**Hand-over after the visit to a group of technical schools**

The schools teach automation and want a desktop palletizing arm: three driven axes, with a suction cup that picks pieces up and sets them down. Pupils should see how each movement reaches the cup. We expect to sell 1,000 a year. It is a middle-priced product: a school buys several at once, but won't accept a toy.

**Work**
- Pieces are smooth, round or flat, up to 75 mm tall and 0.2 kg. The grip must hold at least three times that weight.
- Measured from the turning axis, it must pick 75 mm pieces from 150 to 280 mm out, and flat pieces lying on the bench from 220 to 250 mm out.
- At 200 mm out it must carry a 75 mm piece over a 120 mm wall.
- It must swing through at least 150 degrees.
- The cup must stay plumb within 2 degrees everywhere, or stacks fall over.
- Pupils misjudge heights. Landing up to 8 mm too low must not press on the piece with more than 5 N.
- Teachers stop to explain, so it must hold a full load for minutes under power.

**What it must fit**
- Bench boards with M4 threads on a 70 x 70 mm square.
- The schools' 6 V, 8 A supplies.
- Their controllers, which have five hobby-servo pulse outputs on three-pin plugs at 2.54 mm (ground, supply, signal). These outputs must also switch suction and release.

**Handling**
- It is carried between rooms in one piece, with nothing loose beside it, and weighs no more than 1 kg.
- It is used indoors, in dry rooms.

## Design

**What the lessons ask of the arm**

The load is 0.2 kg, or 1.96 N, and three times that is 5.9 N of grip. The controller's five outputs are all spoken for: three axes, suction and release. The supply gives 8 A. These two limits shape the arm more than strength does.

The worst case for the arm motors is a full load held far out. The worst case for the turntable is the same load at about 330 mm: 1.96 N x 0.33 m = 0.65 N m, and an estimated 1.1 N m with the arm's own weight.

**Keeping the cup plumb without a fourth motor**

A servo at the wrist could level the cup, but it needs a sixth output. Four servos starting at 2.3 A each would also draw 9.2 A. I use links instead. Turret, upper arm, levelling rod and a triangular rocker form one parallelogram. Rocker, forearm, top rod and wrist form the next. The wrist then copies the turret's attitude, and pupils can see why.

**Both arm servos at the shoulder**

A servo on the elbow would add about 61 g with its horn, and 0.08 N m at the shoulder when the arm leans out. I put it on the shoulder axis, opposite the first. A 54 mm crank and a drive rod turn the forearm's 54 mm tail, so the forearm keeps its angle while the shoulder moves.

**Link lengths from the bench plan**

The shoulder sits 83 mm above the bench and 21 mm in front of the turning axis. The stem hangs 31 mm in front of the wrist. With the upper arm 32 degrees above horizontal, links of 120 mm reach only 271 mm on a 75 mm piece and 218 mm at bench level, so both targets fail. I choose 148 mm for the upper arm and 154 mm for the forearm. On a 75 mm piece they reach 21 + 126 + 148 + 31 = 326 mm.

**Torque, and no balance spring**

The load alone asks 1.96 N x 0.154 m = 0.30 N m of the crank. With the links I estimate 0.41 N m there and 0.45 N m at the shoulder. A standard digital servo stalls at 2 N m, so each holds less than a quarter of stall and I draw no balance spring, unless the heat test calls for one. Without it the arm may sink when the power goes off, and the schools must still be asked whether it may.

At the flattest allowed parallelogram the drive rod pulls on a lever of 22.4 mm, with 0.41 / 0.0224 = 18 N.

**Plates in layers**

The links are 2 mm aluminium 5052-H32. Steel would weigh three times as much, and the servos would carry it. At most of the rods' pivots the links lie 1 mm apart, kept there by the flanges of plastic bushes, 6 x 8 x 4 mm. A stainless cap has a 5.95 mm journal clamped against one link, and the bush in the other link turns on it. The journal is 4.2 mm long and the bush 4 mm, so a tight screw can't bind the joint.

A spigot on the journal's end, 4.18 mm across, fits a reamed 4.2 mm hole in its link. The screw alone would place the journal only within 0.2 mm, so it just clamps. The price is the reaming and, under four of the nuts, a washer. At the elbow the spigot is 15 mm long and runs through the near plate into the forearm's axle. Only the drive rod's journal on the forearm's tail is placed by its screw, as it doesn't tilt the cup.

The upper arm is two plates 16.4 mm apart, with the 14 mm wide forearm between them. The near plate is screwed to its servo's horn. The far plate rides on a 5.8 mm pin and can slide about 1 mm either way, which takes up error in the bent turret. The near servo floats 0.7 mm a side in its opening until the arm has centred it.

**Taking the weight off the yaw servo**

Hung straight on the yaw servo, the arm would put its tipping moment on a 5.9 mm spline. A 6805 ball bearing, 25 x 37 x 7 mm, carries it to the base instead. The horn has no centre screw and sits 0.5 mm above its seat on the spline, so the servo only turns. A ring nut clamps the bearing's outer ring, which stands 0.5 mm proud of its seat so that the nut always reaches it.

**Landing softly, letting go cleanly**

The cup sits on a hollow brass stem that slides 10 mm in an 18 mm sleeve. The spring has 0.5 mm wire, a 7.5 mm mean diameter and five active coils, which gives about 0.26 N/mm. It is squeezed 4 mm at rest and 14 mm at full stroke: 1.0 to 3.6 N.

The 20 mm cup is rated at 8.5 N at the pump's -47 kPa. Stopping the pump may leave vacuum behind its flap valves, so a three-way valve vents the cup. It is open to the pump at rest and draws current only to release. Pump, valve and switch board ride on a tray and deck behind the base, so the arm is one piece to carry.

**Making a thousand a year**

Dies for this many different plates don't suit 1,000 sets. The flat links are laser cut, reamed at the bush seats and the spigots' holes, tumbled and anodised black, with both masked. This asks for round corners and sound webs between holes. Turret and wrist are reamed and masked in the same way.

Base, turret, wrist and tray are laser cut and folded on a press brake, with a 2 mm inside radius and holes kept out of the bends. The tray's screw holes lie only 0.7 mm from theirs, where folding usually pulls a hole oval, so before release they must be drilled after folding or moved down on deeper tabs. The tray is mild steel for stiffness, because it overhangs the base by 65 mm. Caps, pins, hub, housing, ring nut, sleeve and stem are turned from bar.

Servos, horns, bearing, bushes, pump, valve, cup, standoffs and fasteners are bought.

**Order of assembly**

1. Screw the yaw servo into the base and push its horn on. Clamp the bearing and hub in the housing, set the housing over the horn, which centres it, and only then screw it down.
2. Add the turret and the far servo. A jig with a pin in the near cheek's bush and a foot on the turret's floor holds the servo's spline in place while its ears are tightened. Then add the crank and the shoulder pin.
3. Screw the upper arm together on a mandrel and slide it on the pin. Fit the near servo and tighten its ears last.
4. Add the forearm and rocker, then the wrist with its stem, then the three rods.
5. Fit the tray with pump and valve, tie the leads and hose, and add deck, board, plugs and cup.

**Check against the brief**

- **Reach on 75 mm pieces:** met, 117 to 326 mm for the 150 to 280 asked.
- **Reach on flat pieces:** met, 192 to 278 mm for 220 to 250. Nearer than 192 mm the cup can't touch the bench.
- **Wall:** met. At 200 mm out the piece's underside rises to about 157 mm, and the wall is 120 mm.
- **Swing:** met, 180 degrees for at least 150.
- **Plumb within 2 degrees:** missed at the worst tolerances. With journals placed by their screws within 0.2 mm, opposite sides of a parallelogram could differ by 0.4 mm. On the shortest lever, 14.4 mm, that would be 1.6 degrees, and two parallelograms would add up to over 3. So spigots locate the journals, and a jig sets the far arm servo, as its opening leaves 0.25 mm a side. The bushes' play remains. At 14.4 mm, 1 degree per parallelogram allows only 14.4 mm x tan 1° = 0.25 mm along its rod, while the second one's five bushed joints, with bores up to 6.07 mm, can alone add up to 5 x (6.07 - 5.95) / 2 = 0.3 mm. The shoulder pin's play can also leave the near servo (6.07 - 5.8) / 2 = 0.14 mm off the far one. Before release the rods' pins must be moved to make the shortest lever longer. The new lever has to be worked out from this, the spigots' play, the jig's error, the hole positions, the turntable bearing's tilt and the stem's in its sleeve (0.06 mm over 18 mm, or 0.2 degrees), and isn't in the model yet.
- **Grip:** met by the cup's rating, 4.3 times the load. Leakage on round pieces is to be tested.
- **Landing:** the spring meets it, with 10 mm of travel for 8 mm and 3.6 N against 5 N. Friction in the sleeve is to be tested.
- **Holding for minutes:** to be tested for heat, at under a quarter of stall.
- **Supply:** 3 x 2.3 + 0.35 + 0.22 = 7.5 A if each servo starts at 2.3 A, to be measured.
- **Controller:** the five plugs fit. The switch board's circuit and program are still to be designed and tested.
- **Bench:** met, with four 4.5 mm slots on 70 x 70 mm.
- **Mass:** estimated at 0.85 kg, to be weighed.
- **One piece, indoors:** met, as the base carries pump, valve and board, and the mild steel is painted.
- **Price:** not costed.

Other weak spots remain. The linkage has no stops, so the controller must limit its travel. Whether the schools' controllers can do so is still to be asked; if not, stops must be added. Bearing clearance may let the cup nod by about 1 mm. The hose bends tightly and must be tried for kinks on the first sample.

design.py (build123d, millimetres) builds the pieces and their assembly, and ends with product, the parts list, where each made piece names the folder of its shop programs. Its other words: bodies: what moves as one, the first standing still; joins: how the copies of a body hold; joints: a tree, each at 0 in the pose drawn; holds_by: the pair that keeps a setting, or hand, or load; flexible: thin and springy; stops: copies that meet at the end of a range; loops: pins that close a linkage; springs: their two ends; cables: drawn only; order: each copy with the way it comes from, and how far; show: about six seconds of the product at work; stands: false if it is held, hung or bolted down; mounted: what a wall, door or bench holds; prop: only held or worked on; carries: the load of its use; yearly: how many are made in a year; spec: the ratings, loads, sizes and flows of such a product. Part 1 of 2:

FILE: design.py
"""Three-axis palletizing arm with a suction cup."""

from math import atan2, cos, degrees, radians, sin, sqrt

from build123d import *


# Sheet and holes
T = 2  # every plate
BEND_R = 2
M3_HOLE, M4_HOLE = 3.4, 4.5
M3_PIVOT_HOLE = 3.2  # close clearance
WASHER_T = 0.5

# Pivots: a clamped journal in a stock plastic bush 6 x 8 x 4, whose flange and proud end take the thrust
BUSH_BORE, BUSH_D, BUSH_L, FLANGE_D, FLANGE_T = 6, 8, 4, 12, 1  # as pressed into an H7 seat, where its bore is E10: 6.02 to 6.07
JOURNAL_D, END_PLAY = 5.95, 0.2
LAYER = T + FLANGE_T
CAP_D, ELBOW_CAP_D, CAP_T = 16, 20, 2
DISH_D, ELBOW_DISH_D, DISH = 10, 12, 1
JOURNAL_L = BUSH_L + END_PLAY
SPIGOT_D, SPIGOT_L, SPIGOT_HOLE = 4.18, 1.5, 4.2  # locates the journal in its link's reamed hole, so that the screw only clamps
LONG_JOURNAL_L = 2 * LAYER + 0.3  # the more play suits the wrist's bent width
PIN_D, PIN_BORE, PIN_L = 5.8, 3.1, 7  # steadies the far plate, which is free to slide 1 mm along it either way
COLLAR_D, SPACER_D, SPACER_THREAD = 10, 7, 6
EDGE = 0.3

# Standard servo and its 25-tooth disc horn; z = 0 is the ears' underside
SERVO_L, SERVO_W, SERVO_AXIS = 40.4, 20, 10.1
SERVO_MID = SERVO_AXIS - SERVO_L / 2
SERVO_TOP, SERVO_BOTTOM, SERVO_SEAMS = 10, -26.7, (-2, -20)
EAR_L, EAR_T, EAR_HOLE, EAR_PITCH = 54.5, 2.5, 4.4, (49.5, 10)
BOSS_TOP, SPLINE_TOP, SPLINE_D, SPLINE_TEETH, SPLINE_THREAD = 11.6, 15.4, 5.9, 25, 4.8
LEAD_Z, LEAD_L = -22.7, 2
HORN_D, HORN_T, HORN_FACE, HORN_CIRCLE = 20, 2.2, 16.3, 14
SERVO_TILT = 145
SERVO_PLAY, SERVO_FLOAT = 0.5, 1.4  # in its opening; the shoulder servo floats until the arm has centred it
SPLINE_SPACER = 2  # lifts the shoulder's hexagon screw over the horn's screws, for a spanner

# Linkage: points are (x, z), angles count from +x toward +z
SHOULDER = (-21, 83)
UPPER_L, UPPER_ANGLE = 148, 63
FORE_L, FORE_ANGLE = 154, 4.5
TAIL_L, TAIL_DROOP = 54, 2
ROCKER_REAR, ROCKER_FRONT = (42, 33), (41, 142)  # length, angle
CRANK_ANGLE = FORE_ANGLE - TAIL_DROOP


def polar(length, angle, start=(0, 0)):
    return start[0] + length * cos(radians(angle)), start[1] + length * sin(radians(angle))


ELBOW = polar(UPPER_L, UPPER_ANGLE, SHOULDER)
WRIST = polar(-FORE_L, FORE_ANGLE, ELBOW)
CRANK_PIN, TAIL_PIN = (polar(TAIL_L, CRANK_ANGLE, p) for p in (SHOULDER, ELBOW))
CHEEK_PIN, REAR_PIN = (polar(*ROCKER_REAR, p) for p in (SHOULDER, ELBOW))
FRONT_PIN, HORN_PIN = (polar(*ROCKER_FRONT, p) for p in (ELBOW, WRIST))

# Plates; a corner is (x, y, radius)
UPPER_ENDS, UPPER_SPACERS, UPPER_TIE = (15, 10), (39, 94), 66
FORE_OUTLINE = [(-163, 7, 8), (-163, -10.5, 8), (-100, -6.5, 400), (-18, -7, 60), (4, -10.5, 25), (24, -4, 40),
                (60, -8.5, 5.5), (60, 3.5, 5.5), (40, 4.5, 60), (5, 16.5, 15), (-70, 14, 500)]
FORE_WINDOWS = [[(-118, 0.5, 0.5), (-98, 1, 10), (-78, 9.5, 0.5), (-118, 6.5, 0.5)],
                [(-80, 1.5, 0.5), (-42.5, 2.5, 0.5), (-42.5, 9.5, 0.5), (-56, 9.5, 10)],
                [(-24.5, 0, 6), (-7.5, 0, 1), (-5, 7.5, 4), (7.5, 6.5, 1), (7.5, 13, 4), (-24.5, 11.5, 4)]]
FORE_POSTS = [(-130, 0.5), (-30.5, 4.5)]
EYE_R, ROD_W, CRANK_HUB_R = 7.5, 9, 11
LEVEL_SET, LEVEL_W, LEVEL_KNEE = 9, 10, 18
ROCKER_BAR, ROCKER_SETS = 4, (4.5, 2.5, 4.5)
CHEEK_OUTLINE = [(-42, 40, 0), (23, 40, 0), (23, 116, 8), (-42, 101, 21)]
WRIST_NOSE, WRIST_FLOOR_END, WRIST_EAR_R, WRIST_RIM = -42.5, -10, 7, 4.5
WRIST_HORN = [(-22.5, WRIST_RIM, 9), (-25.5, 25, 0), (-37, 25, 0), (-38, 12, 8), (WRIST_NOSE, 6, 5)]

# Layers across the arm: the y of each plate's far face
FORE_GAP = 10
UPPER_GAP = FORE_GAP + 2 * (LAYER + END_PLAY)
HORN_Y = (UPPER_GAP + 3 * T + LAYER) / 2
TURRET_W = 2 * (HORN_Y + HORN_FACE - EAR_T)
CHEEK_Y = T - TURRET_W / 2
LEVEL_Y, ROCKER_Y, TOP_Y, WRIST_Y = (CHEEK_Y + k * LAYER for k in (1, 2, 3, 4))
UPPER_Y = T - HORN_Y
UPPER_FAR_Y = UPPER_Y + UPPER_GAP + T
ARM_Y = UPPER_Y + UPPER_GAP / 2
FORE_Y, FORE_FAR_Y = ARM_Y - FORE_GAP / 2, ARM_Y + FORE_GAP / 2 + T
DRIVE_Y = HORN_Y - LAYER
WRIST_W = 2 * (ARM_Y - WRIST_Y + T)
COLLAR_L = UPPER_Y - T - ROCKER_Y - FLANGE_T

# Base and turntable
BASE_L, BASE_W, BASE_H, FOOT_W = 98, 53, 32, 82
SLOT, SLOT_PITCH = (11, 4.5), (70, 70)
YAW_Z = BASE_H - T - EAR_T
BEARING_BORE, BEARING_D, BEARING_H = 25, 37, 7  # 6805
HOUSING_D, HOUSING_T, HOUSING_BORE, HOUSING_LIFT = 58, 2.5, 34, 6
HOUSING_PITCH, HOUSING_HOLE = (39, 33), 3.8  # wide holes: the spline centres the housing before it is screwed down
HOUSING_Z = BASE_H + HOUSING_LIFT
HUB_Z = YAW_Z + BOSS_TOP + 0.5
HUB_D, HUB_FLANGE, HUB_H, HUB_BORE = 28, 1, 9.5, 7.5
HUB_SEAT_D = BEARING_BORE + 0.015  # m5 for the 6805's inner ring
HUB_POCKET_D = HORN_D + 0.05  # centres the horn
HORN_FLOAT = 0.5  # the yaw horn has no centre screw and slides on its spline, so that the bearing takes the weight
HUB_POCKET = YAW_Z + HORN_FACE + HORN_FLOAT - HUB_Z
RING_BORE, RING_H = BEARING_BORE + 0.1, HUB_H - HUB_FLANGE - BEARING_H - 0.1
BEARING_Z, TURRET_Z = HUB_Z + HUB_FLANGE, HUB_Z + HUB_H
HOUSING_SEAT = BEARING_H - 0.5  # the outer ring stands proud, so the retainer always clamps it
HOUSING_H = BEARING_Z + HOUSING_SEAT - HOUSING_Z
RETAINER_D, RETAINER_H, RETAINER_LIP = 45, 6, 1
RETAINER_THREAD, RETAINER_PITCH, THREAD_RUN_OUT, RELIEF_D = 42, 1, 1.5, 42.4  # M42 x 1
SPANNER_HOLE, SPANNER_HOLES = 2, [(-19.5, 0), (19.5, 0)]  # for a pin spanner

# Sprung stem, which slides in silicone grease; z = 0 is the wrist's axis
STEM_X, STEM_HOLE, STEM_TRAVEL = -31, 10.2, 10
SLEEVE_D, SLEEVE_PITCH, SLEEVE_L, SLEEVE_BORE, SLEEVE_LEAD = 10, 1, 18, 5, 0.7
SLEEVE_FOOT = -11
SLEEVE_TOP = SLEEVE_FOOT + SLEEVE_L
STEM_D, PILOT_D, HEX_AF, HEX_H = 4.94, 6.4, 10, 8
SPRING_D, SPRING_WIRE, SPRING_L, SPRING_FREE, SPRING_COILS = 8, 0.5, 15, 19, 5
HEX_TOP = SLEEVE_FOOT - SPRING_L
CUP_TOP = HEX_TOP - HEX_H
CLIP_D, CLIP_W, CLIP_RIM = 4, 0.75, SLEEVE_TOP + 2.5  # groove for an E-clip DIN 6799 4
HOSE_BARB, CUP_BARB, BARB_L = (3.6, 4.2, 3.4), (5.5, 7, 5.3), 2.5  # neck, ridge and tip
STEM_TOP, STEM_STOP, STEM_FOOT = SLEEVE_TOP + 9, SLEEVE_FOOT - STEM_TRAVEL, CUP_TOP - 5.5
AIRWAY, AIRWAY_LOW, AIRWAY_STEP = 2, 3, -6
CUP_D, CUP_H, CUP_BORE, APPLE_D = 20, 11, 4.8, 75

# Pump tray, deck and switch board
TRAY_X, TRAY_Z, TAB_END, TAB_H = (22, 114), 19, 48, 12
TRAY_PLAY = 0.2  # at each wall, until the screws draw it in
TRAY_W = BASE_W - 2 * (T + TRAY_PLAY)
TRAY_SCREWS, TRAY_SCREW_Z, TAB_HOLE = (28, 43), 12.5, 3.6
POSTS, POST_L = [(x, y) for x in (58, 108) for y in (-19.5, 19.5)], 30
DECK_X, DECK_W = (53, 135), 50
DECK_Z = TRAY_Z + POST_L
PUMP_AT, PUMP_D, MOTOR_D = (91, 2), 27, 24.4
PAD, PAD_SQUEEZE = (20, 16, 3), 1  # foam under the motor
PUMP_AXIS = PAD[2] - PAD_SQUEEZE + MOTOR_D / 2
VALVE_AT, VALVE_L, VALVE_W, VALVE_H, YOKE_T = (60, -9), 20, 13, 15, 1
BOARD_X, BOARD_SIZE, BOARD_T, BOARD_PITCH, BOARD_LIFT, BOARD_HOLE = 101, (66, 50), 1.6, (57, 41), 5, 3.2
BOARD_Z = DECK_Z + T + BOARD_LIFT
PIN_PITCH, HEADER_H, PLUG_H = 2.54, 2.5, 14  # servo plug: ground, supply, signal
HEADERS = [(-7, 8), (-1, 8), (5, 8)]  # yaw, shoulder, elbow
INPUTS = [(x, 18.5) for x in range(1, 18, 4)]  # the same, then pump and valve
TERMINALS = [(28.5, -11), (28.5, 0), (28.5, 11)]  # valve, supply, pump

# Cable ties, each round a web of sheet and what lies on it
TIE_W, TIE_T, TIE_HEAD, TIE_SLOT = 2.5, 1, (5, 4.7, 3.6), (4, 2)
LEAD_D, HOSE_D = 5, 4.5
CHEEK_TIE = (CHEEK_OUTLINE[0][0] + LEAD_D / 2, 62)
BUNDLE_TIE, HOSE_TIE, VALVE_TIE = (70, -TRAY_W / 2), (70, 20), (64, VALVE_AT[1])
PUMP_TIES = [(PUMP_AT[0], y) for y in (8.5, 16)]

ON = (Align.CENTER, Align.CENTER, Align.MIN)
UNDER = (Align.CENTER, Align.CENTER, Align.MAX)


def outline(corners):
    """A polygon with its own radius at each corner."""
    with BuildSketch(mode=Mode.PRIVATE) as sketch:
        with BuildLine():
            Polyline(*[c[:2] for c in corners], close=True)
        make_face()
        for x, y, radius in corners:
            if radius:
                fillet(sketch.vertices().sort_by_distance((x, y))[0], radius)
    return sketch.sketch_local


def folded(line, start, end):
    """Sheet bent along its middle line of (y, z) points, from x = start to end."""
    with BuildPart(mode=Mode.PRIVATE) as sheet:
        with BuildSketch(Plane.YZ.offset(start)):
            with BuildLine():
                FilletPolyline(*line, radius=BEND_R + T / 2)
            trace(line_width=T)
        extrude(amount=end - start, dir=(1, 0, 0))
    return sheet.part


def channel(width, web, rim):
    """The middle line of a U: its outer width, and the z of the web's middle and of the rims."""
    y = (width - T) / 2
    return [(-y, rim), (-y, web), (y, web), (y, rim)]


def turned(profile):
    """A profile of (radius, z) revolved about z."""
    with BuildPart(mode=Mode.PRIVATE) as body:
        with BuildSketch(Plane.XZ):
            with BuildLine():
                Polyline(*profile, close=True)
            make_face()
        revolve(axis=Axis.Z)
    return body.part


def holes(places, d):
    with Locations(*places):
        Circle(d / 2, mode=Mode.SUBTRACT)


def grid(pitch, centre=(0, 0)):
    return [(centre[0] + i * pitch[0] / 2, centre[1] + j * pitch[1] / 2) for i in (-1, 1) for j in (-1, 1)]


def tie_slots(places, width, angle=0, sides=(-1, 1)):
    """The slots beside a web of that width; with one side only, the tie goes round the sheet's edge."""
    with Locations(*[polar(k * (width + TIE_SLOT[1]) / 2, angle, p) for p in places for k in sides]):
        SlotOverall(*TIE_SLOT, rotation=angle + 90, mode=Mode.SUBTRACT)


EAR_HOLES = grid(EAR_PITCH, (SERVO_MID, 0))
HORN_HOLES = [polar(HORN_CIRCLE / 2, a) for a in range(45, 360, 90)]
HOUSING_HOLES = grid(HOUSING_PITCH)
BOARD_HOLES = grid(BOARD_PITCH, (BOARD_X, 0))
FORE_TAIL = polar(TAIL_L, -TAIL_DROOP)
BASE_LINE = [(-FOOT_W / 2, T / 2), *channel(BASE_W, BASE_H - T / 2, T / 2), (FOOT_W / 2, T / 2)]
TURRET_LINE = channel(TURRET_W, TURRET_Z + T / 2, CHEEK_OUTLINE[2][1])
WRIST_LINE = channel(WRIST_W, T / 2 - WRIST_EAR_R, T + BEND_R + 1 - WRIST_EAR_R)
TRAY_LINE = channel(TRAY_W, TRAY_Z - T / 2, TRAY_Z - TAB_H)


def servo_opening(play=SERVO_PLAY):
    with BuildSketch(mode=Mode.PRIVATE) as opening:
        with Locations((SERVO_MID, 0)):
            RectangleRounded(SERVO_L + play, SERVO_W + play, 1 + play / 2)
        with Locations(*EAR_HOLES):
            Circle(M3_HOLE / 2)
    return opening.sketch_local


# Folded sheet


def make_base():
    with BuildPart() as base:
        add(folded(BASE_LINE, -BASE_L / 2, BASE_L / 2))
        fillet(base.edges().filter_by(Axis.Z).filter_by(lambda e: abs(e.center().Y) > FOOT_W / 2 - 1), 3)
        with BuildSketch():
            add(servo_opening())
            with Locations(*HOUSING_HOLES):
                Circle(M3_HOLE / 2)
            with Locations(*grid(SLOT_PITCH)):
                SlotOverall(*SLOT)  # M4 bench screws
        extrude(amount=BASE_H, mode=Mode.SUBTRACT)
        with BuildSketch(Plane.XZ):
            with Locations(*[(x, TRAY_SCREW_Z) for x in TRAY_SCREWS]):
                Circle(M3_HOLE / 2)
        extrude(amount=BASE_W, both=True, mode=Mode.SUBTRACT)
    return base.part


def make_turret():
    with BuildPart() as turret:
        add(folded(TURRET_LINE, CHEEK_OUTLINE[0][0], CHEEK_OUTLINE[1][0]))
        with BuildSketch(Plane.XZ):
            add(outline(CHEEK_OUTLINE))
            with Locations(Location(SHOULDER, SERVO_TILT)):
                add(servo_opening(), mode=Mode.SUBTRACT)
            holes([CHEEK_PIN], M4_HOLE)
            tie_slots([CHEEK_TIE], LEAD_D, sides=[1])
        extrude(amount=TURRET_W, both=True, mode=Mode.INTERSECT)
        with BuildSketch(Plane.XZ):  # the near cheek takes a bush and the floating servo
            with Locations(CHEEK_PIN):
                Circle(BUSH_D / 2)
            with Locations(Location(SHOULDER, SERVO_TILT)):
                add(servo_opening(SERVO_FLOAT))
        extrude(amount=TURRET_W, mode=Mode.SUBTRACT)
        with Locations(Plane.XY.offset(TURRET_Z + T)), Locations(*HORN_HOLES):
            Hole(M3_HOLE / 2, T)
    return turret.part


def make_wrist():
    low, relief = WRIST_LINE[0][1], WRIST_FLOOR_END + T  # a relief beside the bend
    ear = [(WRIST_NOSE, low, 0), (relief, low, 0), (relief, -WRIST_EAR_R, 1), (0, -WRIST_EAR_R, 0), (0, WRIST_RIM, 0)]
    with BuildPart() as wrist:
        add(folded(WRIST_LINE, WRIST_NOSE, WRIST_FLOOR_END))
        with BuildSketch(Plane.XZ.offset(WRIST_W / 2 - T)):
            add(outline(ear + WRIST_HORN))
            Circle(WRIST_EAR_R)
            with Locations(polar(*ROCKER_FRONT)):
                Circle(EYE_R)
                Circle(SPIGOT_HOLE / 2, mode=Mode.SUBTRACT)
            Circle(BUSH_D / 2, mode=Mode.SUBTRACT)
        extrude(amount=T, dir=(0, -1, 0))
        with BuildSketch(Plane.XZ.offset(T - WRIST_W / 2)):  # the far cheek is low
            add(outline(ear + [(WRIST_NOSE, WRIST_RIM, 2)]))
            Circle(WRIST_EAR_R)
            Circle(BUSH_D / 2, mode=Mode.SUBTRACT)
        extrude(amount=T, dir=(0, 1, 0))
        with Locations((STEM_X, 0)):
            Hole(STEM_HOLE / 2)
    return wrist.part


def make_tray():
    start, end = TRAY_X
    with BuildPart() as tray:
        add(folded(TRAY_LINE, start, TAB_END))
        with BuildSketch(Plane.XY.offset(TRAY_Z - T)):
            with Locations(((start + end) / 2, 0)):
                Rectangle(end - start, TRAY_W - 2 * (T + BEND_R + 1))
            with Locations(((TAB_END + T + end) / 2, 0)):
                RectangleRounded(end - TAB_END - T, TRAY_W, 2)
            holes(POSTS, M3_HOLE)
            tie_slots(PUMP_TIES, MOTOR_D)
            tie_slots([VALVE_TIE], VALVE_W, 90)
            tie_slots([HOSE_TIE], LEAD_D)
            tie_slots([BUNDLE_TIE], 2 * LEAD_D, 90, sides=[1])
        extrude(amount=T)
        with BuildSketch(Plane.XZ):
            with Locations(*[(x, TRAY_SCREW_Z) for x in TRAY_SCREWS]):
                Circle(TAB_HOLE / 2)
        extrude(amount=TRAY_W, both=True, mode=Mode.SUBTRACT)
    return tray.part


# Flat plates


def upper_plate(shoulder_d, elbow_d, horn_holes, ties):
    big, small = UPPER_ENDS
    touch = 90 - degrees(atan2(big - small, sqrt(UPPER_L**2 - (big - small) ** 2)))
    with BuildPart() as plate:
        with BuildSketch():
            with BuildLine():
                ThreePointArc(polar(big, touch), (-big, 0), polar(big, -touch))
                Line(polar(big, -touch), polar(small, -touch, (UPPER_L, 0)))
                ThreePointArc(polar(small, -touch, (UPPER_L, 0)), (UPPER_L + small, 0), polar(small, touch, (UPPER_L, 0)))
                Line(polar(small, touch, (UPPER_L, 0)), polar(big, touch))
            make_face()
            holes([(0, 0)], shoulder_d)
            holes([(UPPER_L, 0)], elbow_d)
            holes([(x, 0) for x in UPPER_SPACERS] + horn_holes, M3_HOLE)
            if ties:
                tie_slots(ties, LEAD_D, 90)
        extrude(amount=T)
    return plate.part


def make_upper_near():
    return upper_plate(M3_PIVOT_HOLE, SPIGOT_HOLE, HORN_HOLES, [])


def make_upper_far():
    return upper_plate(BUSH_D, M3_PIVOT_HOLE, [], [(UPPER_TIE, 0)])


def make_forearm():
    with BuildPart() as plate:
        with BuildSketch():
            add(outline(FORE_OUTLINE))
            for window in FORE_WINDOWS:
                add(outline(window), mode=Mode.SUBTRACT)
            holes([(0, 0)], BUSH_D)
            holes([(-FORE_L, 0)], SPIGOT_HOLE)
            holes([FORE_TAIL], M3_PIVOT_HOLE)
            holes(FORE_POSTS, M3_HOLE)
        extrude(amount=T)
    return plate.part


def link(length, first_d, second_d, first_r=EYE_R, horn_holes=()):
    """A straight strip with an eye at each end."""
    with BuildPart() as strip:
        with BuildSketch() as sketch:
            Rectangle(length, ROD_W, align=(Align.MIN, Align.CENTER))
            Circle(first_r)
            with Locations((length, 0)):
                Circle(EYE_R)
            fillet(sketch.vertices().filter_by(lambda v: abs(abs(v.Y) - ROD_W / 2) < 0.01), 6)
            holes([(0, 0)], first_d)
            holes([(length, 0)], second_d)
            if horn_holes:
                holes(horn_holes, M3_HOLE)
        extrude(amount=T)
    return strip.part


def make_crank():
    return link(TAIL_L, M3_PIVOT_HOLE, BUSH_D, CRANK_HUB_R, HORN_HOLES)


def make_drive_rod():
    return link(UPPER_L, SPIGOT_HOLE, BUSH_D)


def make_top_rod():
    return link(FORE_L, SPIGOT_HOLE, BUSH_D)


def make_level_rod():
    with BuildPart() as rod:
        with BuildSketch():
            with BuildLine():
                FilletPolyline((0, 0), (LEVEL_KNEE, -LEVEL_SET), (UPPER_L - LEVEL_KNEE, -LEVEL_SET), (UPPER_L, 0), radius=30)
            trace(line_width=LEVEL_W)
            with Locations((0, 0), (UPPER_L, 0)):
                Circle(EYE_R)
            holes([(0, 0)], SPIGOT_HOLE)
            holes([(UPPER_L, 0)], BUSH_D)
        extrude(amount=T)
    return rod.part


def make_rocker():
    elbow, rear, front = corners = [Vector(p) for p in ((0, 0), polar(*ROCKER_REAR), polar(*ROCKER_FRONT))]
    with BuildPart() as rocker:
        with BuildSketch():
            for a, b, outward in zip(corners, corners[1:] + corners[:1], ROCKER_SETS):
                with Locations(Plane(a, x_dir=b - a, z_dir=(0, 0, 1))), Locations((0, -outward)):
                    Rectangle((b - a).length, ROCKER_BAR, align=(Align.MIN, Align.CENTER))
            with Locations(*corners):
                Circle(EYE_R)
            holes([elbow, front], BUSH_D)
            holes([rear], SPIGOT_HOLE)
        extrude(amount=T)
    return rocker.part


def make_deck():
    with BuildPart() as deck:
        with BuildSketch():
            with Locations((sum(DECK_X) / 2, 0)):
                RectangleRounded(DECK_X[1] - DECK_X[0], DECK_W, 3)
            holes(POSTS + BOARD_HOLES, M3_HOLE)
        extrude(amount=T)
    return deck.part


def make_board():  # two pulse switches and the servos' feed, for the user's controller
    with BuildPart() as board:
        with BuildSketch():
            RectangleRounded(*BOARD_SIZE, 2)
            holes(grid(BOARD_PITCH), BOARD_HOLE)
            holes([(x, y + k * PIN_PITCH) for x, y in HEADERS + INPUTS for k in (-1, 0, 1)], 1)
        extrude(amount=BOARD_T)
    return board.part

# Turned pieces


def cap(d, dish_d, bore, journal, spigot=SPIGOT_L):
    """A dished disc on a journal, whose end lies on z = 0, with a spigot below it."""
    with BuildPart() as disc:
        Cylinder(JOURNAL_D / 2, journal, align=ON)
        Cylinder(SPIGOT_D / 2, spigot, align=UNDER)
        with Locations((0, 0, journal)):
            Cylinder(d / 2, CAP_T, align=ON)
        chamfer([disc.edges().group_by(Axis.Z)[k][0] for k in (0, -1)], EDGE)
        with Locations((0, 0, journal + CAP_T)):
            CounterBoreHole(bore / 2, dish_d / 2, DISH)
    return disc.part


def make_cap():
    return cap(CAP_D, DISH_D, M3_PIVOT_HOLE, JOURNAL_L)


def make_long_cap():
    return cap(CAP_D, DISH_D, M3_PIVOT_HOLE, LONG_JOURNAL_L)


def make_elbow_cap():  # its spigot runs through collar and near plate to the middle of the axle
    return cap(ELBOW_CAP_D, ELBOW_DISH_D, M3_PIVOT_HOLE, JOURNAL_L, COLLAR_L + T + UPPER_GAP / 2)


def tube(d, bore, length, edge=0):
    with BuildPart() as ring:
        Cylinder(d / 2, length, align=ON)
        if edge:
            chamfer(ring.edges().filter_by(GeomType.CIRCLE), edge)
        Hole(bore / 2)
    return ring.part


def make_collar():
    return tube(COLLAR_D, SPIGOT_HOLE, COLLAR_L, EDGE)


def make_axle():
    return tube(JOURNAL_D, SPIGOT_HOLE, UPPER_GAP, EDGE)


def make_shoulder_pin():
    return tube(PIN_D, PIN_BORE, PIN_L, EDGE)

def make_arm_spacer():  # tapped M3 from each end
    with BuildPart() as spacer:
        add(tube(SPACER_D, 2.5, UPPER_GAP, EDGE))
        with Locations((0, 0, 0), (0, 0, UPPER_GAP - SPACER_THREAD)):
            Cylinder(1.5, SPACER_THREAD, align=ON, mode=Mode.SUBTRACT)
    return spacer.part


def make_housing():
    with BuildPart() as housing:
        Cylinder(HOUSING_D / 2, HOUSING_T, align=ON)
        Cylinder(RETAINER_THREAD / 2, HOUSING_H, align=ON)
        chamfer(housing.edges().group_by(Axis.Z)[-1], 0.7 * RETAINER_PITCH)
        chamfer(housing.edges().filter_by(GeomType.CIRCLE).group_by(SortBy.RADIUS)[-1], EDGE)
        with Locations((0, 0, HOUSING_H)):
            CounterBoreHole(HOUSING_BORE / 2, BEARING_D / 2, HOUSING_SEAT)  # H7 for the 6805's outer ring
        chamfer(housing.edges().group_by(Axis.Z)[-1].sort_by(SortBy.RADIUS)[0], EDGE)
        with Locations(*HOUSING_HOLES):
            Hole(HOUSING_HOLE / 2)
    return housing.part


def make_retainer():  # a ring nut, whose lip bears on the outer ring
    with BuildPart() as nut:
        add(tube(RETAINER_D, HOUSING_BORE, RETAINER_H, EDGE))
        Cylinder(RETAINER_THREAD / 2, RETAINER_H - RETAINER_LIP, align=ON, mode=Mode.SUBTRACT)
        with Locations((0, 0, RETAINER_H - RETAINER_LIP)):
            Cylinder(RELIEF_D / 2, THREAD_RUN_OUT, align=UNDER, mode=Mode.SUBTRACT)
        with Locations(*SPANNER_HOLES):
            Hole(SPANNER_HOLE / 2)
    return nut.part


def make_hub():  # its flange lies under the inner ring
    with BuildPart() as hub:
        Cylinder(HUB_D / 2, HUB_FLANGE, align=ON)
        Cylinder(HUB_SEAT_D / 2, HUB_H, align=ON)
        chamfer(hub.edges().group_by(Axis.Z)[-1], EDGE)
        Cylinder(HUB_POCKET_D / 2, HUB_POCKET, align=ON, mode=Mode.SUBTRACT)  # the horn lies in it
        chamfer(hub.edges().group_by(Axis.Z)[0].sort_by(SortBy.RADIUS)[0], EDGE)
        Hole(HUB_BORE / 2)
        with Locations(*HORN_HOLES):
            Hole(M3_HOLE / 2)
    return hub.part


def make_hub_ring():  # between the inner ring and the turret
    return tube(HUB_D, RING_BORE, RING_H)


def make_sleeve():  # M10 x 1 all along
    return tube(SLEEVE_D, SLEEVE_BORE, SLEEVE_L, SLEEVE_LEAD)


def make_stem():
    hose_neck, hose_ridge, hose_tip = (d / 2 for d in HOSE_BARB)
    cup_neck, cup_ridge, cup_tip = (d / 2 for d in CUP_BARB)
    with BuildPart() as stem:
        add(turned([(0, STEM_FOOT), (cup_tip, STEM_FOOT), (cup_ridge, STEM_FOOT + BARB_L), (cup_neck, STEM_FOOT + BARB_L), (cup_neck, CUP_TOP),
                    (PILOT_D / 2, CUP_TOP), (PILOT_D / 2, STEM_STOP), (STEM_D / 2, STEM_STOP), (STEM_D / 2, SLEEVE_TOP),
                    (CLIP_D / 2, SLEEVE_TOP), (CLIP_D / 2, SLEEVE_TOP + CLIP_W), (STEM_D / 2, SLEEVE_TOP + CLIP_W), (STEM_D / 2, CLIP_RIM),
                    (hose_neck, CLIP_RIM), (hose_neck, STEM_TOP - BARB_L), (hose_ridge, STEM_TOP - BARB_L), (hose_tip, STEM_TOP), (0, STEM_TOP)]))
        with BuildSketch(Plane.XY.offset(CUP_TOP)):
            RegularPolygon(HEX_AF / 2, 6, major_radius=False)
        extrude(amount=HEX_H)
        Hole(AIRWAY / 2)
        with Locations((0, 0, AIRWAY_STEP)):
            Cylinder(AIRWAY_LOW / 2, AIRWAY_STEP - STEM_FOOT, align=UNDER, mode=Mode.SUBTRACT)
    return stem.part


def make_spring():
    return tube(SPRING_D, SPRING_D - 2 * SPRING_WIRE, SPRING_L)


# Bought pieces


def servo_section(low, high):
    with BuildPart(mode=Mode.PRIVATE) as case:
        with BuildSketch(Plane.XY.offset(low)):
            with Locations((SERVO_MID, 0)):
                RectangleRounded(SERVO_L, SERVO_W, 1.2)
        extrude(amount=high - low)
    return case.part


def make_servo_top():
    with BuildPart() as case:
        add(servo_section(SERVO_SEAMS[0], SERVO_TOP))
        with BuildSketch():
            with Locations((SERVO_MID, 0)):
                RectangleRounded(EAR_L, SERVO_W, 1.6)
            holes(EAR_HOLES, EAR_HOLE)
        extrude(amount=EAR_T)
        Cylinder(6.5, BOSS_TOP, align=ON)
        with Locations((-8, 0)):
            Cylinder(5, BOSS_TOP, align=ON)
        with Locations((0, 0, BOSS_TOP)):
            Hole(SPLINE_D / 2 + 0.05, 4)
    return case.part


def make_servo_middle():
    return servo_section(*SERVO_SEAMS[::-1])


def make_servo_bottom():
    with BuildPart() as cover:
        add(servo_section(SERVO_BOTTOM, SERVO_SEAMS[1]))
        fillet(cover.edges().group_by(Axis.Z)[0], 0.8)
        with Locations(Plane.XY.offset(SERVO_BOTTOM)):
            Cylinder(0.8, 0.2, align=ON, mode=Mode.SUBTRACT)
            with Locations(*grid((SERVO_L - 6, SERVO_W - 6), (SERVO_MID, 0))):  # four sunk case screws
                Cylinder(2, 2, align=ON, mode=Mode.SUBTRACT)
                with Locations((0, 0, 0.5)):
                    Cylinder(1.6, 1.5, align=ON)
                    Box(2.2, 0.5, 0.8, align=ON, mode=Mode.SUBTRACT)
                    Box(0.5, 2.2, 0.8, align=ON, mode=Mode.SUBTRACT)
    return cover.part


def make_servo_lead():
    with BuildPart() as lead:
        with BuildSketch(Plane.YZ.offset(SERVO_AXIS)):
            with Locations((0, LEAD_Z)):
                SlotOverall(4, 1.4)
        extrude(amount=LEAD_L)
    return lead.part


def spline(play):
    """The 25-tooth section of the servo's output."""
    return outline([(*polar(SPLINE_D / 2 - 0.25 * (k % 2) + play, 180 * k / SPLINE_TEETH), 0) for k in range(2 * SPLINE_TEETH)])


def make_servo_output():
    with BuildPart() as output:
        with Locations((0, 0, BOSS_TOP)):
            Cylinder(SPLINE_D / 2, 4, align=UNDER)
        with BuildSketch(Plane.XY.offset(BOSS_TOP)):
            add(spline(0))
        extrude(amount=SPLINE_TOP - BOSS_TOP)
        with Locations((0, 0, SPLINE_TOP)):
            Hole(1.5, SPLINE_THREAD)
    return output.part


def make_horn():
    with BuildPart() as horn:
        with Locations((0, 0, HORN_FACE)):
            Cylinder(HORN_D / 2, HORN_T, align=UNDER)
            Cylinder(4.5, HORN_FACE - BOSS_TOP - 0.5, align=UNDER)
        with BuildSketch(Plane.XY.offset(BOSS_TOP)):
            add(spline(0.02))
        extrude(amount=SPLINE_TOP - BOSS_TOP, mode=Mode.SUBTRACT)
        Hole(M3_PIVOT_HOLE / 2)
        with Locations(*HORN_HOLES):
            Hole(1.5)
    return horn.part


def make_pump():  # size 370; the head faces -y, and the tray is z = 0
    with BuildPart() as pump:
        with Locations(Plane((0, 4, PUMP_AXIS), x_dir=(1, 0, 0), z_dir=(0, -1, 0))):
            Cylinder(PUMP_D / 2, 26, align=ON)
            with Locations((0, 0, 26), (5, 6, 26)):  # inlet and outlet
                Cylinder(2, 6, align=ON)
                Cylinder(1.1, 6, align=ON, mode=Mode.SUBTRACT)
            with Locations((0, 0, 26)), PolarLocations(10.5, 3, 90):
                Cylinder(1.8, 1, align=ON)
    return pump.part


def make_pump_motor():
    with BuildPart() as motor:
        with Locations(Plane((0, 4, PUMP_AXIS), x_dir=(1, 0, 0), z_dir=(0, 1, 0))):
            Cylinder(MOTOR_D / 2, 31, align=ON)
            Cylinder(3.2, 33, align=ON)
            with Locations((-9, 0, 31), (9, 0, 31)):  # solder tags
                Box(0.5, 2, 4, align=ON)
    return motor.part


def make_pad():
    with BuildPart() as pad:
        Box(*PAD, align=ON)
    return pad.part


def make_valve_frame():  # the coil's bent yoke
    with BuildPart() as frame:
        Box(VALVE_L, VALVE_W, VALVE_H, align=ON)
        with Locations((0, 0, YOKE_T)):
            Box(VALVE_L - 2 * YOKE_T, VALVE_W, VALVE_H - 2 * YOKE_T, align=ON, mode=Mode.SUBTRACT)
    return frame.part


def make_valve_coil():
    with BuildPart() as coil:
        with Locations((0, 0, VALVE_H / 2)):
            Cylinder(5.5, VALVE_L - 2 * YOKE_T, rotation=(0, 90, 0))
    return coil.part


def make_valve_head():  # the cup's port faces +y, the pump's -y; it vents through the coil
    with BuildPart() as head:
        with Locations((13, 0, VALVE_H / 2)):
            Cylinder(5.5, 6, rotation=(0, 90, 0))
            Cylinder(2, 24, rotation=(90, 0, 0))
            Cylinder(1.1, 24, rotation=(90, 0, 0), mode=Mode.SUBTRACT)
    return head.part


def make_cup():
    bore, lip, foot = CUP_BORE / 2, CUP_D / 2, STEM_FOOT - CUP_TOP
    return turned([(bore, 0), (6.3, 0), (6.8, -0.5), (6.8, -6.5), (9, -7.5), (9, -8.3), (7.5, -9), (lip, 0.5 - CUP_H), (lip, -CUP_H), (lip - 1, -CUP_H),
                   (6, -9), (7.5, -7.9), (bore, -6.5), (bore, foot), (CUP_BARB[1] / 2, foot + BARB_L), (bore, foot + BARB_L)])


def make_apple():
    r = APPLE_D / 2
    with BuildPart() as apple:
        with BuildSketch(Plane.XZ):
            with BuildLine():
                skin = CenterArc((0, 0), r, -50, 100)
                Spline(skin @ 1, (13, r - 4), (0, r - 14), tangents=(skin % 1, (-1, -1.5)))
                Spline((0, 9 - r), (11, 3 - r), skin @ 0, tangents=((1, -1), skin % 0))
                Line((0, r - 14), (0, 9 - r))
            make_face()
        revolve(axis=Axis.Z)
        Cylinder(1.3, r - 2, align=ON)
    return apple.part


def make_bush():
    with BuildPart() as bush:
        Cylinder(FLANGE_D / 2, FLANGE_T, align=ON)
        Cylinder(BUSH_D / 2, BUSH_L - FLANGE_T, align=UNDER)
        chamfer(bush.edges().sort_by(Axis.Z)[0], EDGE)
        Hole(BUSH_BORE / 2)
    return bush.part


def make_screw(length, d=3):  # ISO 7380
    with BuildPart() as screw:
        with BuildSketch(Plane.XZ):
            with BuildLine():
                Polyline((0.39 * d, 0.55 * d), (0, 0.55 * d), (0, -length), (0.38 * d, -length), (d / 2, 0.12 * d - length), (d / 2, 0), (0.95 * d, 0), (0.95 * d, 0.08 * d))
                RadiusArc((0.39 * d, 0.55 * d), (0.95 * d, 0.08 * d), d)
            make_face()
        revolve(axis=Axis.Z)
        with BuildSketch(Plane.XY.offset(0.2 * d)):
            RegularPolygon((d + 1) / 4, 6, major_radius=False)
        extrude(amount=d, mode=Mode.SUBTRACT)
    return screw.part


def hexagon(d, flats, height, collar=0):
    """A nut; a lock nut has a collar."""
    with BuildPart() as nut:
        Cylinder(0.58 * flats, height, align=ON)
        chamfer(nut.edges().filter_by(GeomType.CIRCLE), 0.06 * flats)
        with BuildSketch():
            RegularPolygon(flats / 2, 6, major_radius=False)
        extrude(amount=height, mode=Mode.INTERSECT)
        if collar:
            Cylinder(0.47 * flats, height + collar, align=ON)
        Hole(d / 2)
    return nut.part


def make_hexagon_screw(length, d=3):  # ISO 4017
    with BuildPart() as screw:
        add(hexagon(d, 5.5, 2))
        with Locations((0, 0, 2)):
            Cylinder(d / 2, length + 2, align=UNDER)
        chamfer(screw.edges().group_by(Axis.Z)[0], 0.12 * d)
    return screw.part


def make_tie(width, height, radius):
    """Drawn tight round the sheet, whose back is z = 0, and a load of that height and corner radius."""
    top = T + height
    with BuildPart() as tie:
        with BuildSketch(Plane.XZ):
            inside = outline([(-width / 2, 0, 0), (width / 2, 0, 0), (width / 2, top, radius), (-width / 2, top, radius)])
            offset(inside, TIE_T, mode=Mode.ADD)
            add(inside, mode=Mode.SUBTRACT)
        extrude(amount=TIE_W / 2, both=True)
        with Locations((0, 0, -TIE_T / 2)):
            Box(*TIE_HEAD, align=UNDER)
    return tie.part


def make_standoff(length, depth):
    with BuildPart() as standoff:
        Cylinder(3.245, length, align=ON)
        chamfer(standoff.edges().filter_by(GeomType.CIRCLE), 0.44)
        with BuildSketch():
            RegularPolygon(2.75, 6, major_radius=False, rotation=30)
        extrude(amount=length, mode=Mode.INTERSECT)
        with Locations((0, 0, 0), (0, 0, length - depth)):
            Cylinder(1.5, depth, align=ON, mode=Mode.SUBTRACT)
    return standoff.part


def make_clip():  # DIN 6799 4
    with BuildPart() as clip:
        add(tube(9, CLIP_D, 0.7))
        Box(9, 3.4, 2, align=(Align.MAX, Align.CENTER, Align.CENTER), mode=Mode.SUBTRACT)
    return clip.part


def make_header():
    with BuildPart() as header:
        Box(PIN_PITCH, 3 * PIN_PITCH, HEADER_H, align=ON)
        with Locations((0, 0, -3)), GridLocations(0, PIN_PITCH, 1, 3):
            Box(0.64, 0.64, HEADER_H + 9, align=ON)
    return header.part


def make_plug():
    with BuildPart() as plug:
        Box(PIN_PITCH, 3 * PIN_PITCH, PLUG_H, align=ON)
        with GridLocations(0, PIN_PITCH, 1, 3):
            Box(0.6, 0.6, 7, align=ON, mode=Mode.SUBTRACT)
    return plug.part


def near(point, y, angle=0):
    """A place in the arm's plane, with z toward the near side."""
    return Pos(point[0], y, point[1]) * Rot(90, 0, 0) * Rot(0, 0, angle)


def far(point, y, angle=0):
    return near(point, y, angle) * Rot(180, 0, 0)


def up(point, z):
    return Pos(*point, z)


def down(point, z):
    return Pos(*point, z) * Rot(180, 0, 0)


SERVOS = [Pos(0, 0, YAW_Z), far(SHOULDER, -TURRET_W / 2 - EAR_T, SERVO_TILT), near(SHOULDER, TURRET_W / 2 + EAR_T, SERVO_TILT)]
STEM_AT = (WRIST[0] + STEM_X, ARM_Y)
ARM_TIE = polar(UPPER_TIE, UPPER_ANGLE, SHOULDER)

if __name__ == "__main__":
    bush, pivot_cap, long_cap, forearm = make_bush(), make_cap(), make_long_cap(), make_forearm()
    m3 = {length: make_screw(length) for length in (6, 8, 10, 12, 14, 16, 35)}
    lock_nut, washer = hexagon(3, 5.5, 2.4, 1.6), tube(7, 3.2, WASHER_T)
    outputs = [SERVOS[0], far(SHOULDER, -HORN_Y - HORN_FACE, UPPER_ANGLE), near(SHOULDER, HORN_Y + HORN_FACE, CRANK_ANGLE)]
    horns = [outputs[0] * Pos(0, 0, HORN_FLOAT), *outputs[1:]]
    ears = [s * down(p, 0) for s in SERVOS for p in EAR_HOLES]
    upper_posts = [polar(u, UPPER_ANGLE, SHOULDER) for u in UPPER_SPACERS]
    fore_posts = [polar(v, FORE_ANGLE + 90, polar(u, FORE_ANGLE, ELBOW)) for u, v in FORE_POSTS]
    pivots = [near(CHEEK_PIN, LEVEL_Y - T), near(REAR_PIN, ROCKER_Y - T), near(FRONT_PIN, TOP_Y - T), near(HORN_PIN, WRIST_Y - T)]
    wrist_pivots = [near(WRIST, FORE_Y - T), far(WRIST, FORE_FAR_Y)]
    tail, pin = far(TAIL_PIN, FORE_FAR_Y + T), near(SHOULDER, HORN_Y - T)
    elbow = near(ELBOW, ROCKER_Y + FLANGE_T)
    seat = JOURNAL_L + CAP_T - DISH
    tray_heads = [place((x, TRAY_SCREW_Z), k * BASE_W / 2) for place, k in ((near, -1), (far, 1)) for x in TRAY_SCREWS]
    stem = up(STEM_AT, WRIST[1])
    apple_z = CUP_TOP - CUP_H - sqrt((APPLE_D / 2) ** 2 - (CUP_D / 2 - 1) ** 2)
    board = Pos(BOARD_X, 0, BOARD_Z)
    lead_ties = [near(CHEEK_TIE, CHEEK_Y), far(CHEEK_TIE, -CHEEK_Y), near(ARM_TIE, UPPER_FAR_Y, UPPER_ANGLE + 90), up(HOSE_TIE, TRAY_Z - T)]
    assembly = Compound(children=[
        Pos() * make_base(),  # Base-1
        *[s * make_servo_top() for s in SERVOS],  # Servo top case
        *[s * make_servo_middle() for s in SERVOS],  # Servo middle case
        *[s * make_servo_bottom() for s in SERVOS],  # Servo bottom case
        *[s * make_servo_lead() for s in SERVOS],  # Servo lead
        *[p * make_servo_output() for p in outputs],  # Servo output
        *[h * make_horn() for h in horns],  # Horn
        *[p * washer for p in ears],  # Washer
        *[p * Pos(0, 0, WASHER_T) * m3[10] for p in ears],  # Ear screw
        *[p * down((0, 0), -T - EAR_T) * lock_nut for p in ears],  # Ear nut
        *[up(p, BASE_H) * tube(6, 3.2, HOUSING_LIFT, 0.2) for p in HOUSING_HOLES],  # Housing spacer
        Pos(0, 0, HOUSING_Z) * make_housing(),  # Bearing housing-1
        Pos(0, 0, BEARING_Z + BEARING_H + RETAINER_LIP - RETAINER_H) * make_retainer(),  # Upper retainer-1
        *[up(p, HOUSING_Z + HOUSING_T) * m3[16] for p in HOUSING_HOLES],  # Housing screw
        *[down(p, BASE_H - T) * lock_nut for p in HOUSING_HOLES],  # Housing nut
        Pos(0, 0, BEARING_Z) * tube(BEARING_D, 29, BEARING_H, EDGE),  # Bearing outer ring-1
        Pos(0, 0, BEARING_Z) * tube(28.8, BEARING_BORE, BEARING_H),  # Bearing inner ring-1
        Pos(0, 0, HUB_Z) * make_hub(),  # Hub-1
        Pos(0, 0, BEARING_Z + BEARING_H) * make_hub_ring(),  # Hub ring-1
        Pos() * make_turret(),  # Turret-1
        *[up(p, TURRET_Z + T) * m3[10] for p in HORN_HOLES],  # Hub screw
        horns[1] * Pos(0, 0, HORN_FACE + T) * tube(6, 3.2, SPLINE_SPACER, 0.2),  # Spline spacer-1
        horns[1] * Pos(0, 0, HORN_FACE + T + SPLINE_SPACER) * make_hexagon_screw(8),  # Spline screw-1
        pin * make_shoulder_pin(),  # Shoulder pin-1
        pin * Pos(0, 0, PIN_L) * m3[14],  # Shoulder pin screw-1
        *[h * up(p, HORN_FACE + T) * m3[6] for h in horns[1:] for p in HORN_HOLES],  # Horn screw
        near(SHOULDER, UPPER_Y, UPPER_ANGLE) * make_upper_near(),  # Near upper arm-1
        near(SHOULDER, UPPER_FAR_Y, UPPER_ANGLE) * make_upper_far(),  # Far upper arm-1

        *[far(p, UPPER_Y) * make_arm_spacer() for p in upper_posts],  # Arm spacer
        *[near(p, UPPER_Y - T) * m3[6] for p in upper_posts],  # Arm screw
        *[far(p, UPPER_FAR_Y) * m3[6] for p in upper_posts],  # Arm screw
        *[near(ELBOW, y, FORE_ANGLE) * forearm for y in (FORE_Y, FORE_FAR_Y)],  # Forearm plate
        *[far(p, FORE_Y) * make_standoff(FORE_GAP, 5) for p in (*fore_posts, TAIL_PIN, WRIST)],  # Forearm standoff
        *[near(p, FORE_Y - T) * m3[6] for p in (*fore_posts, TAIL_PIN)],  # Forearm screw
        *[far(p, FORE_FAR_Y) * m3[6] for p in fore_posts],  # Forearm screw
        near(SHOULDER, HORN_Y, CRANK_ANGLE) * make_crank(),  # Crank-1
        near(CRANK_PIN, DRIVE_Y, UPPER_ANGLE) * make_drive_rod(),  # Drive rod-1
        near(CHEEK_PIN, LEVEL_Y, UPPER_ANGLE) * make_level_rod(),  # Levelling rod-1
        near(ELBOW, ROCKER_Y) * make_rocker(),  # Rocker-1
        near(FRONT_PIN, TOP_Y, FORE_ANGLE + 180) * make_top_rod(),  # Top rod-1
        Pos(WRIST[0], ARM_Y, WRIST[1]) * make_wrist(),  # Wrist bracket-1
        *[p * down((0, 0), FLANGE_T) * bush for p in (*pivots, elbow)],  # Bush
        *[p * Pos(0, 0, LAYER + T) * bush for p in (pin, *wrist_pivots)],  # Bush
        near(ELBOW, FORE_Y - T) * bush,  # Bush-9

        far(ELBOW, FORE_FAR_Y) * bush,  # Bush-10
        near(CRANK_PIN, HORN_Y - T) * bush,  # Bush-11
        near(TAIL_PIN, DRIVE_Y - T) * bush,  # Bush-12
        *[p * pivot_cap for p in (*pivots, far(CRANK_PIN, DRIVE_Y), tail)],  # Pivot cap
        *[p * Pos(0, 0, seat) * m3[12] for p in pivots],  # Pivot screw
        near(CRANK_PIN, DRIVE_Y - T) * m3[12],  # Pivot screw-5
        tail * Pos(0, 0, seat) * m3[14],  # Tail screw-1
        far(TAIL_PIN, FORE_FAR_Y) * tube(CAP_D, 4.3, T),  # Tail washer-1
        *[p * down((0, 0), -T) * washer for p in pivots],  # Washer
        *[p * down((0, 0), -T - WASHER_T) * lock_nut for p in pivots],  # Lock nut
        far(CRANK_PIN, DRIVE_Y + seat) * lock_nut,  # Lock nut-5
        *[p * long_cap for p in wrist_pivots],  # Long cap
        *[p * Pos(0, 0, LONG_JOURNAL_L + CAP_T - DISH) * m3[14] for p in wrist_pivots],  # Long cap screw
        elbow * make_elbow_cap(),  # Elbow cap-1
        near(ELBOW, UPPER_Y - T) * make_collar(),  # Elbow collar-1
        far(ELBOW, UPPER_Y) * make_axle(),  # Elbow axle-1
        elbow * Pos(0, 0, seat) * m3[35],  # Elbow screw-1
        far(ELBOW, UPPER_FAR_Y) * lock_nut,  # Elbow nut-1
        stem * Pos(0, 0, SLEEVE_FOOT) * make_sleeve(),  # Stem sleeve-1
        stem * down((0, 0), -WRIST_EAR_R) * hexagon(SLEEVE_D, 14, 3),  # Sleeve nut-1
        stem * up((0, 0), T - WRIST_EAR_R) * hexagon(SLEEVE_D, 14, 3),  # Sleeve nut-2
        stem * make_stem(),  # Stem-1
        stem * Pos(0, 0, HEX_TOP) * make_spring(),  # Stem spring-1
        stem * Pos(0, 0, SLEEVE_TOP) * make_clip(),  # Stem clip-1
        stem * Pos(0, 0, CUP_TOP) * make_cup(),  # Suction cup-1
        stem * Pos(0, 0, apple_z) * Rot(0, 0, -17) * Rot(66, 0, 0) * make_apple(),  # Apple-1
        Pos() * make_tray(),  # Pump tray-1
        *[p * m3[10] for p in tray_heads],  # Tray screw
        *[p * down((0, 0), -2 * T - TRAY_PLAY) * lock_nut for p in tray_heads],  # Nut
        up(PUMP_AT, TRAY_Z) * make_pump(),  # Pump head-1
        up(PUMP_AT, TRAY_Z) * make_pump_motor(),  # Pump motor-1
        Pos(PUMP_AT[0], PUMP_AT[1] + 5 + PAD[1] / 2, TRAY_Z) * make_pad(),  # Pump pad-1
        *[up(p, TRAY_Z - T) * make_tie(MOTOR_D, PUMP_AXIS + MOTOR_D / 2, MOTOR_D / 2 - 0.05) for p in PUMP_TIES],  # Pump tie
        up(VALVE_AT, TRAY_Z) * make_valve_frame(),  # Valve frame-1
        up(VALVE_AT, TRAY_Z) * make_valve_coil(),  # Valve coil-1
        up(VALVE_AT, TRAY_Z) * make_valve_head(),  # Valve head-1
        up(VALVE_TIE, TRAY_Z - T) * Rot(0, 0, 90) * make_tie(VALVE_W, VALVE_H, 0),  # Valve tie-1
        down(BUNDLE_TIE, TRAY_Z) * Rot(0, 0, 90) * make_tie(2 * LEAD_D, 1.9 * LEAD_D, LEAD_D - 0.05),  # Bundle tie-1
        *[p * make_tie(LEAD_D, LEAD_D, LEAD_D / 2 - 0.05) for p in lead_ties],  # Lead tie
        *[up(p, TRAY_Z) * make_standoff(POST_L, 8) for p in POSTS],  # Deck post
        *[down(p, TRAY_Z - T) * m3[8] for p in POSTS],  # Post screw
        *[up(p, DECK_Z + T) * m3[8] for p in POSTS],  # Post screw
        Pos(0, 0, DECK_Z) * make_deck(),  # Deck-1
        *[up(p, DECK_Z + T) * tube(6, 3.2, BOARD_LIFT) for p in BOARD_HOLES],  # Board spacer
        board * make_board(),  # Switch board-1
        *[up(p, BOARD_Z + BOARD_T) * m3[14] for p in BOARD_HOLES],  # Board screw
        *[down(p, DECK_Z) * lock_nut for p in BOARD_HOLES],  # Nut
        *[board * up(p, BOARD_T) * make_header() for p in HEADERS + INPUTS],  # Servo header
        *[board * up(p, BOARD_T + HEADER_H) * make_plug() for p in HEADERS],  # Servo plug
    ])

NEAR, FAR, ABOVE, BELOW, FRONT, REAR = [0, -1, 0], [0, 1, 0], [0, 0, 1], [0, 0, -1], [-1, 0, 0], [1, 0, 0]
SERVO = "digital servo, standard size, aluminium middle case, two ball bearings, 180 deg, 6 V, 2 N m"
PUMP = "diaphragm vacuum pump 370, 6 V 0.35 A, -47 kPa"
VALVE = "miniature solenoid air valve 3/2, 6 V 0.22 A, open at rest"


def copies(name, *numbers):
    return [f"{name}-{k}" for k in numbers]


def run(name, first, last):
    return copies(name, *range(first, last + 1))


def servo_case(k):
    return [f"Servo {part}-{k}" for part in ("top case", "middle case", "bottom case", "lead")]


def made(folder, material="aluminium 5052-H32", finish="black anodised"):
    return {"folder": folder, "material": material, "finish": finish}


def bought(name, material, finish, grams, *threads):
    """threads: (diameter, pitch, from, to) of each tapped hole."""
    tapped = [{"male": False, "d": d, "pitch": pitch, "from": start, "to": end} for d, pitch, start, end in threads]
    return {"bought": name, "material": material, "finish": finish, "grams": grams, **({"threads": tapped} if tapped else {})}


def standoff(length, depth, grams):
    return bought(f"hexagon standoff M3 x {length}, female-female, 5.5 across flats, brass", "brass", "brass", grams,
                  (3, 0.5, [0, 0, 0], [0, 0, depth]), (3, 0.5, [0, 0, length], [0, 0, length - depth]))


def xyz(point, y):
    return [point[0], y, point[1]]


def hinge(name, on, moves, point, y, **more):
    return {"name": name, "type": "hinge", "on": on, "moves": moves, "at": xyz(point, y), "axis": NEAR, **more}


def put(names, way=None, travel=20):
    step = {"put": [names] if isinstance(names, str) else names}
    return step | ({"from": way, "travel": travel} if way else {})


def bushed(name, plate, *bushes):
    """A plate with its bushes pressed in, each from its flange's side."""
    return {"group": name, "steps": [put(plate), *[put(f"Bush-{k}", way, 5) for k, way in bushes]]}


def pivot(k):
    return [put(f"Pivot cap-{k}", NEAR), put(f"Pivot screw-{k}", NEAR), put(f"Washer-{k + 12}", FAR, 6), put(f"Lock nut-{k}", FAR, 6)]


def servo(k, way, nut_travel, *before_screws):
    ears = range(4 * k - 3, 4 * k + 1)
    return [put(servo_case(k) + [f"Servo output-{k}"], way, 45), *before_screws, put(copies("Washer", *ears), way, 45), put(copies("Ear screw", *ears), way, 45),
            put(copies("Ear nut", *ears), [-v for v in way], nut_travel)]


def tied(*names):
    return {"put": list(names), "in_place": "tied"}


def cable(d, finish, *stretches):
    """A smooth line through stretches of (body, point, point, ...)."""
    spots = [(body, Vector(p)) for body, *points in stretches for p in points]
    chords = [b - a for (_, a), (_, b) in zip(spots, spots[1:])]
    # at each point, the tangent of the arc through its two neighbours
    ways = [(a / a.length**2 + b / b.length**2).normalized() for a, b in zip(chords[:1] + chords, chords + chords[-1:])]
    return {"d": d, "finish": finish, "through": [[body, list(p), list(way)] for (body, p), way in zip(spots, ways)]}


def lead_end(k):
    return [(SERVOS[k] * Pos(SERVO_AXIS + LEAD_L + out, 0, LEAD_Z)).position for out in (0, 2)]


def plug_end(k):
    return [(BOARD_X + HEADERS[k][0], HEADERS[k][1], BOARD_Z + BOARD_T + HEADER_H + PLUG_H + out) for out in (1, 0)]


def terminal_end(k, pole):
    return [(BOARD_X + TERMINALS[k][0] + out, TERMINALS[k][1] + 2.5 * pole, BOARD_Z + BOARD_T + 3) for out in (10, 2)]


def through(at, way):
    """A straight stretch through a tie."""
    return [Vector(at) + Vector(way).normalized() * k * TIE_W for k in (-1, 1)]


def cheek_tie(side):
    return through(xyz(CHEEK_TIE, side * (TURRET_W + LEAD_D) / 2), BELOW)


def bundle_tie(across, under):
    return through((BUNDLE_TIE[0], BUNDLE_TIE[1] + across * LEAD_D, TRAY_Z - T - under * LEAD_D), REAR)


def bend(start, way, end):
    """Points along the arc that leaves its start that way."""
    return [TangentArc(start, end, tangent=way) @ (k / 6) for k in range(7)]


WRAP, POLES = "black plastic", ((-1, "red plastic"), (1, "black plastic"))
PORT_Z, PUMP_Z = TRAY_Z + VALVE_H / 2, TRAY_Z + PUMP_AXIS
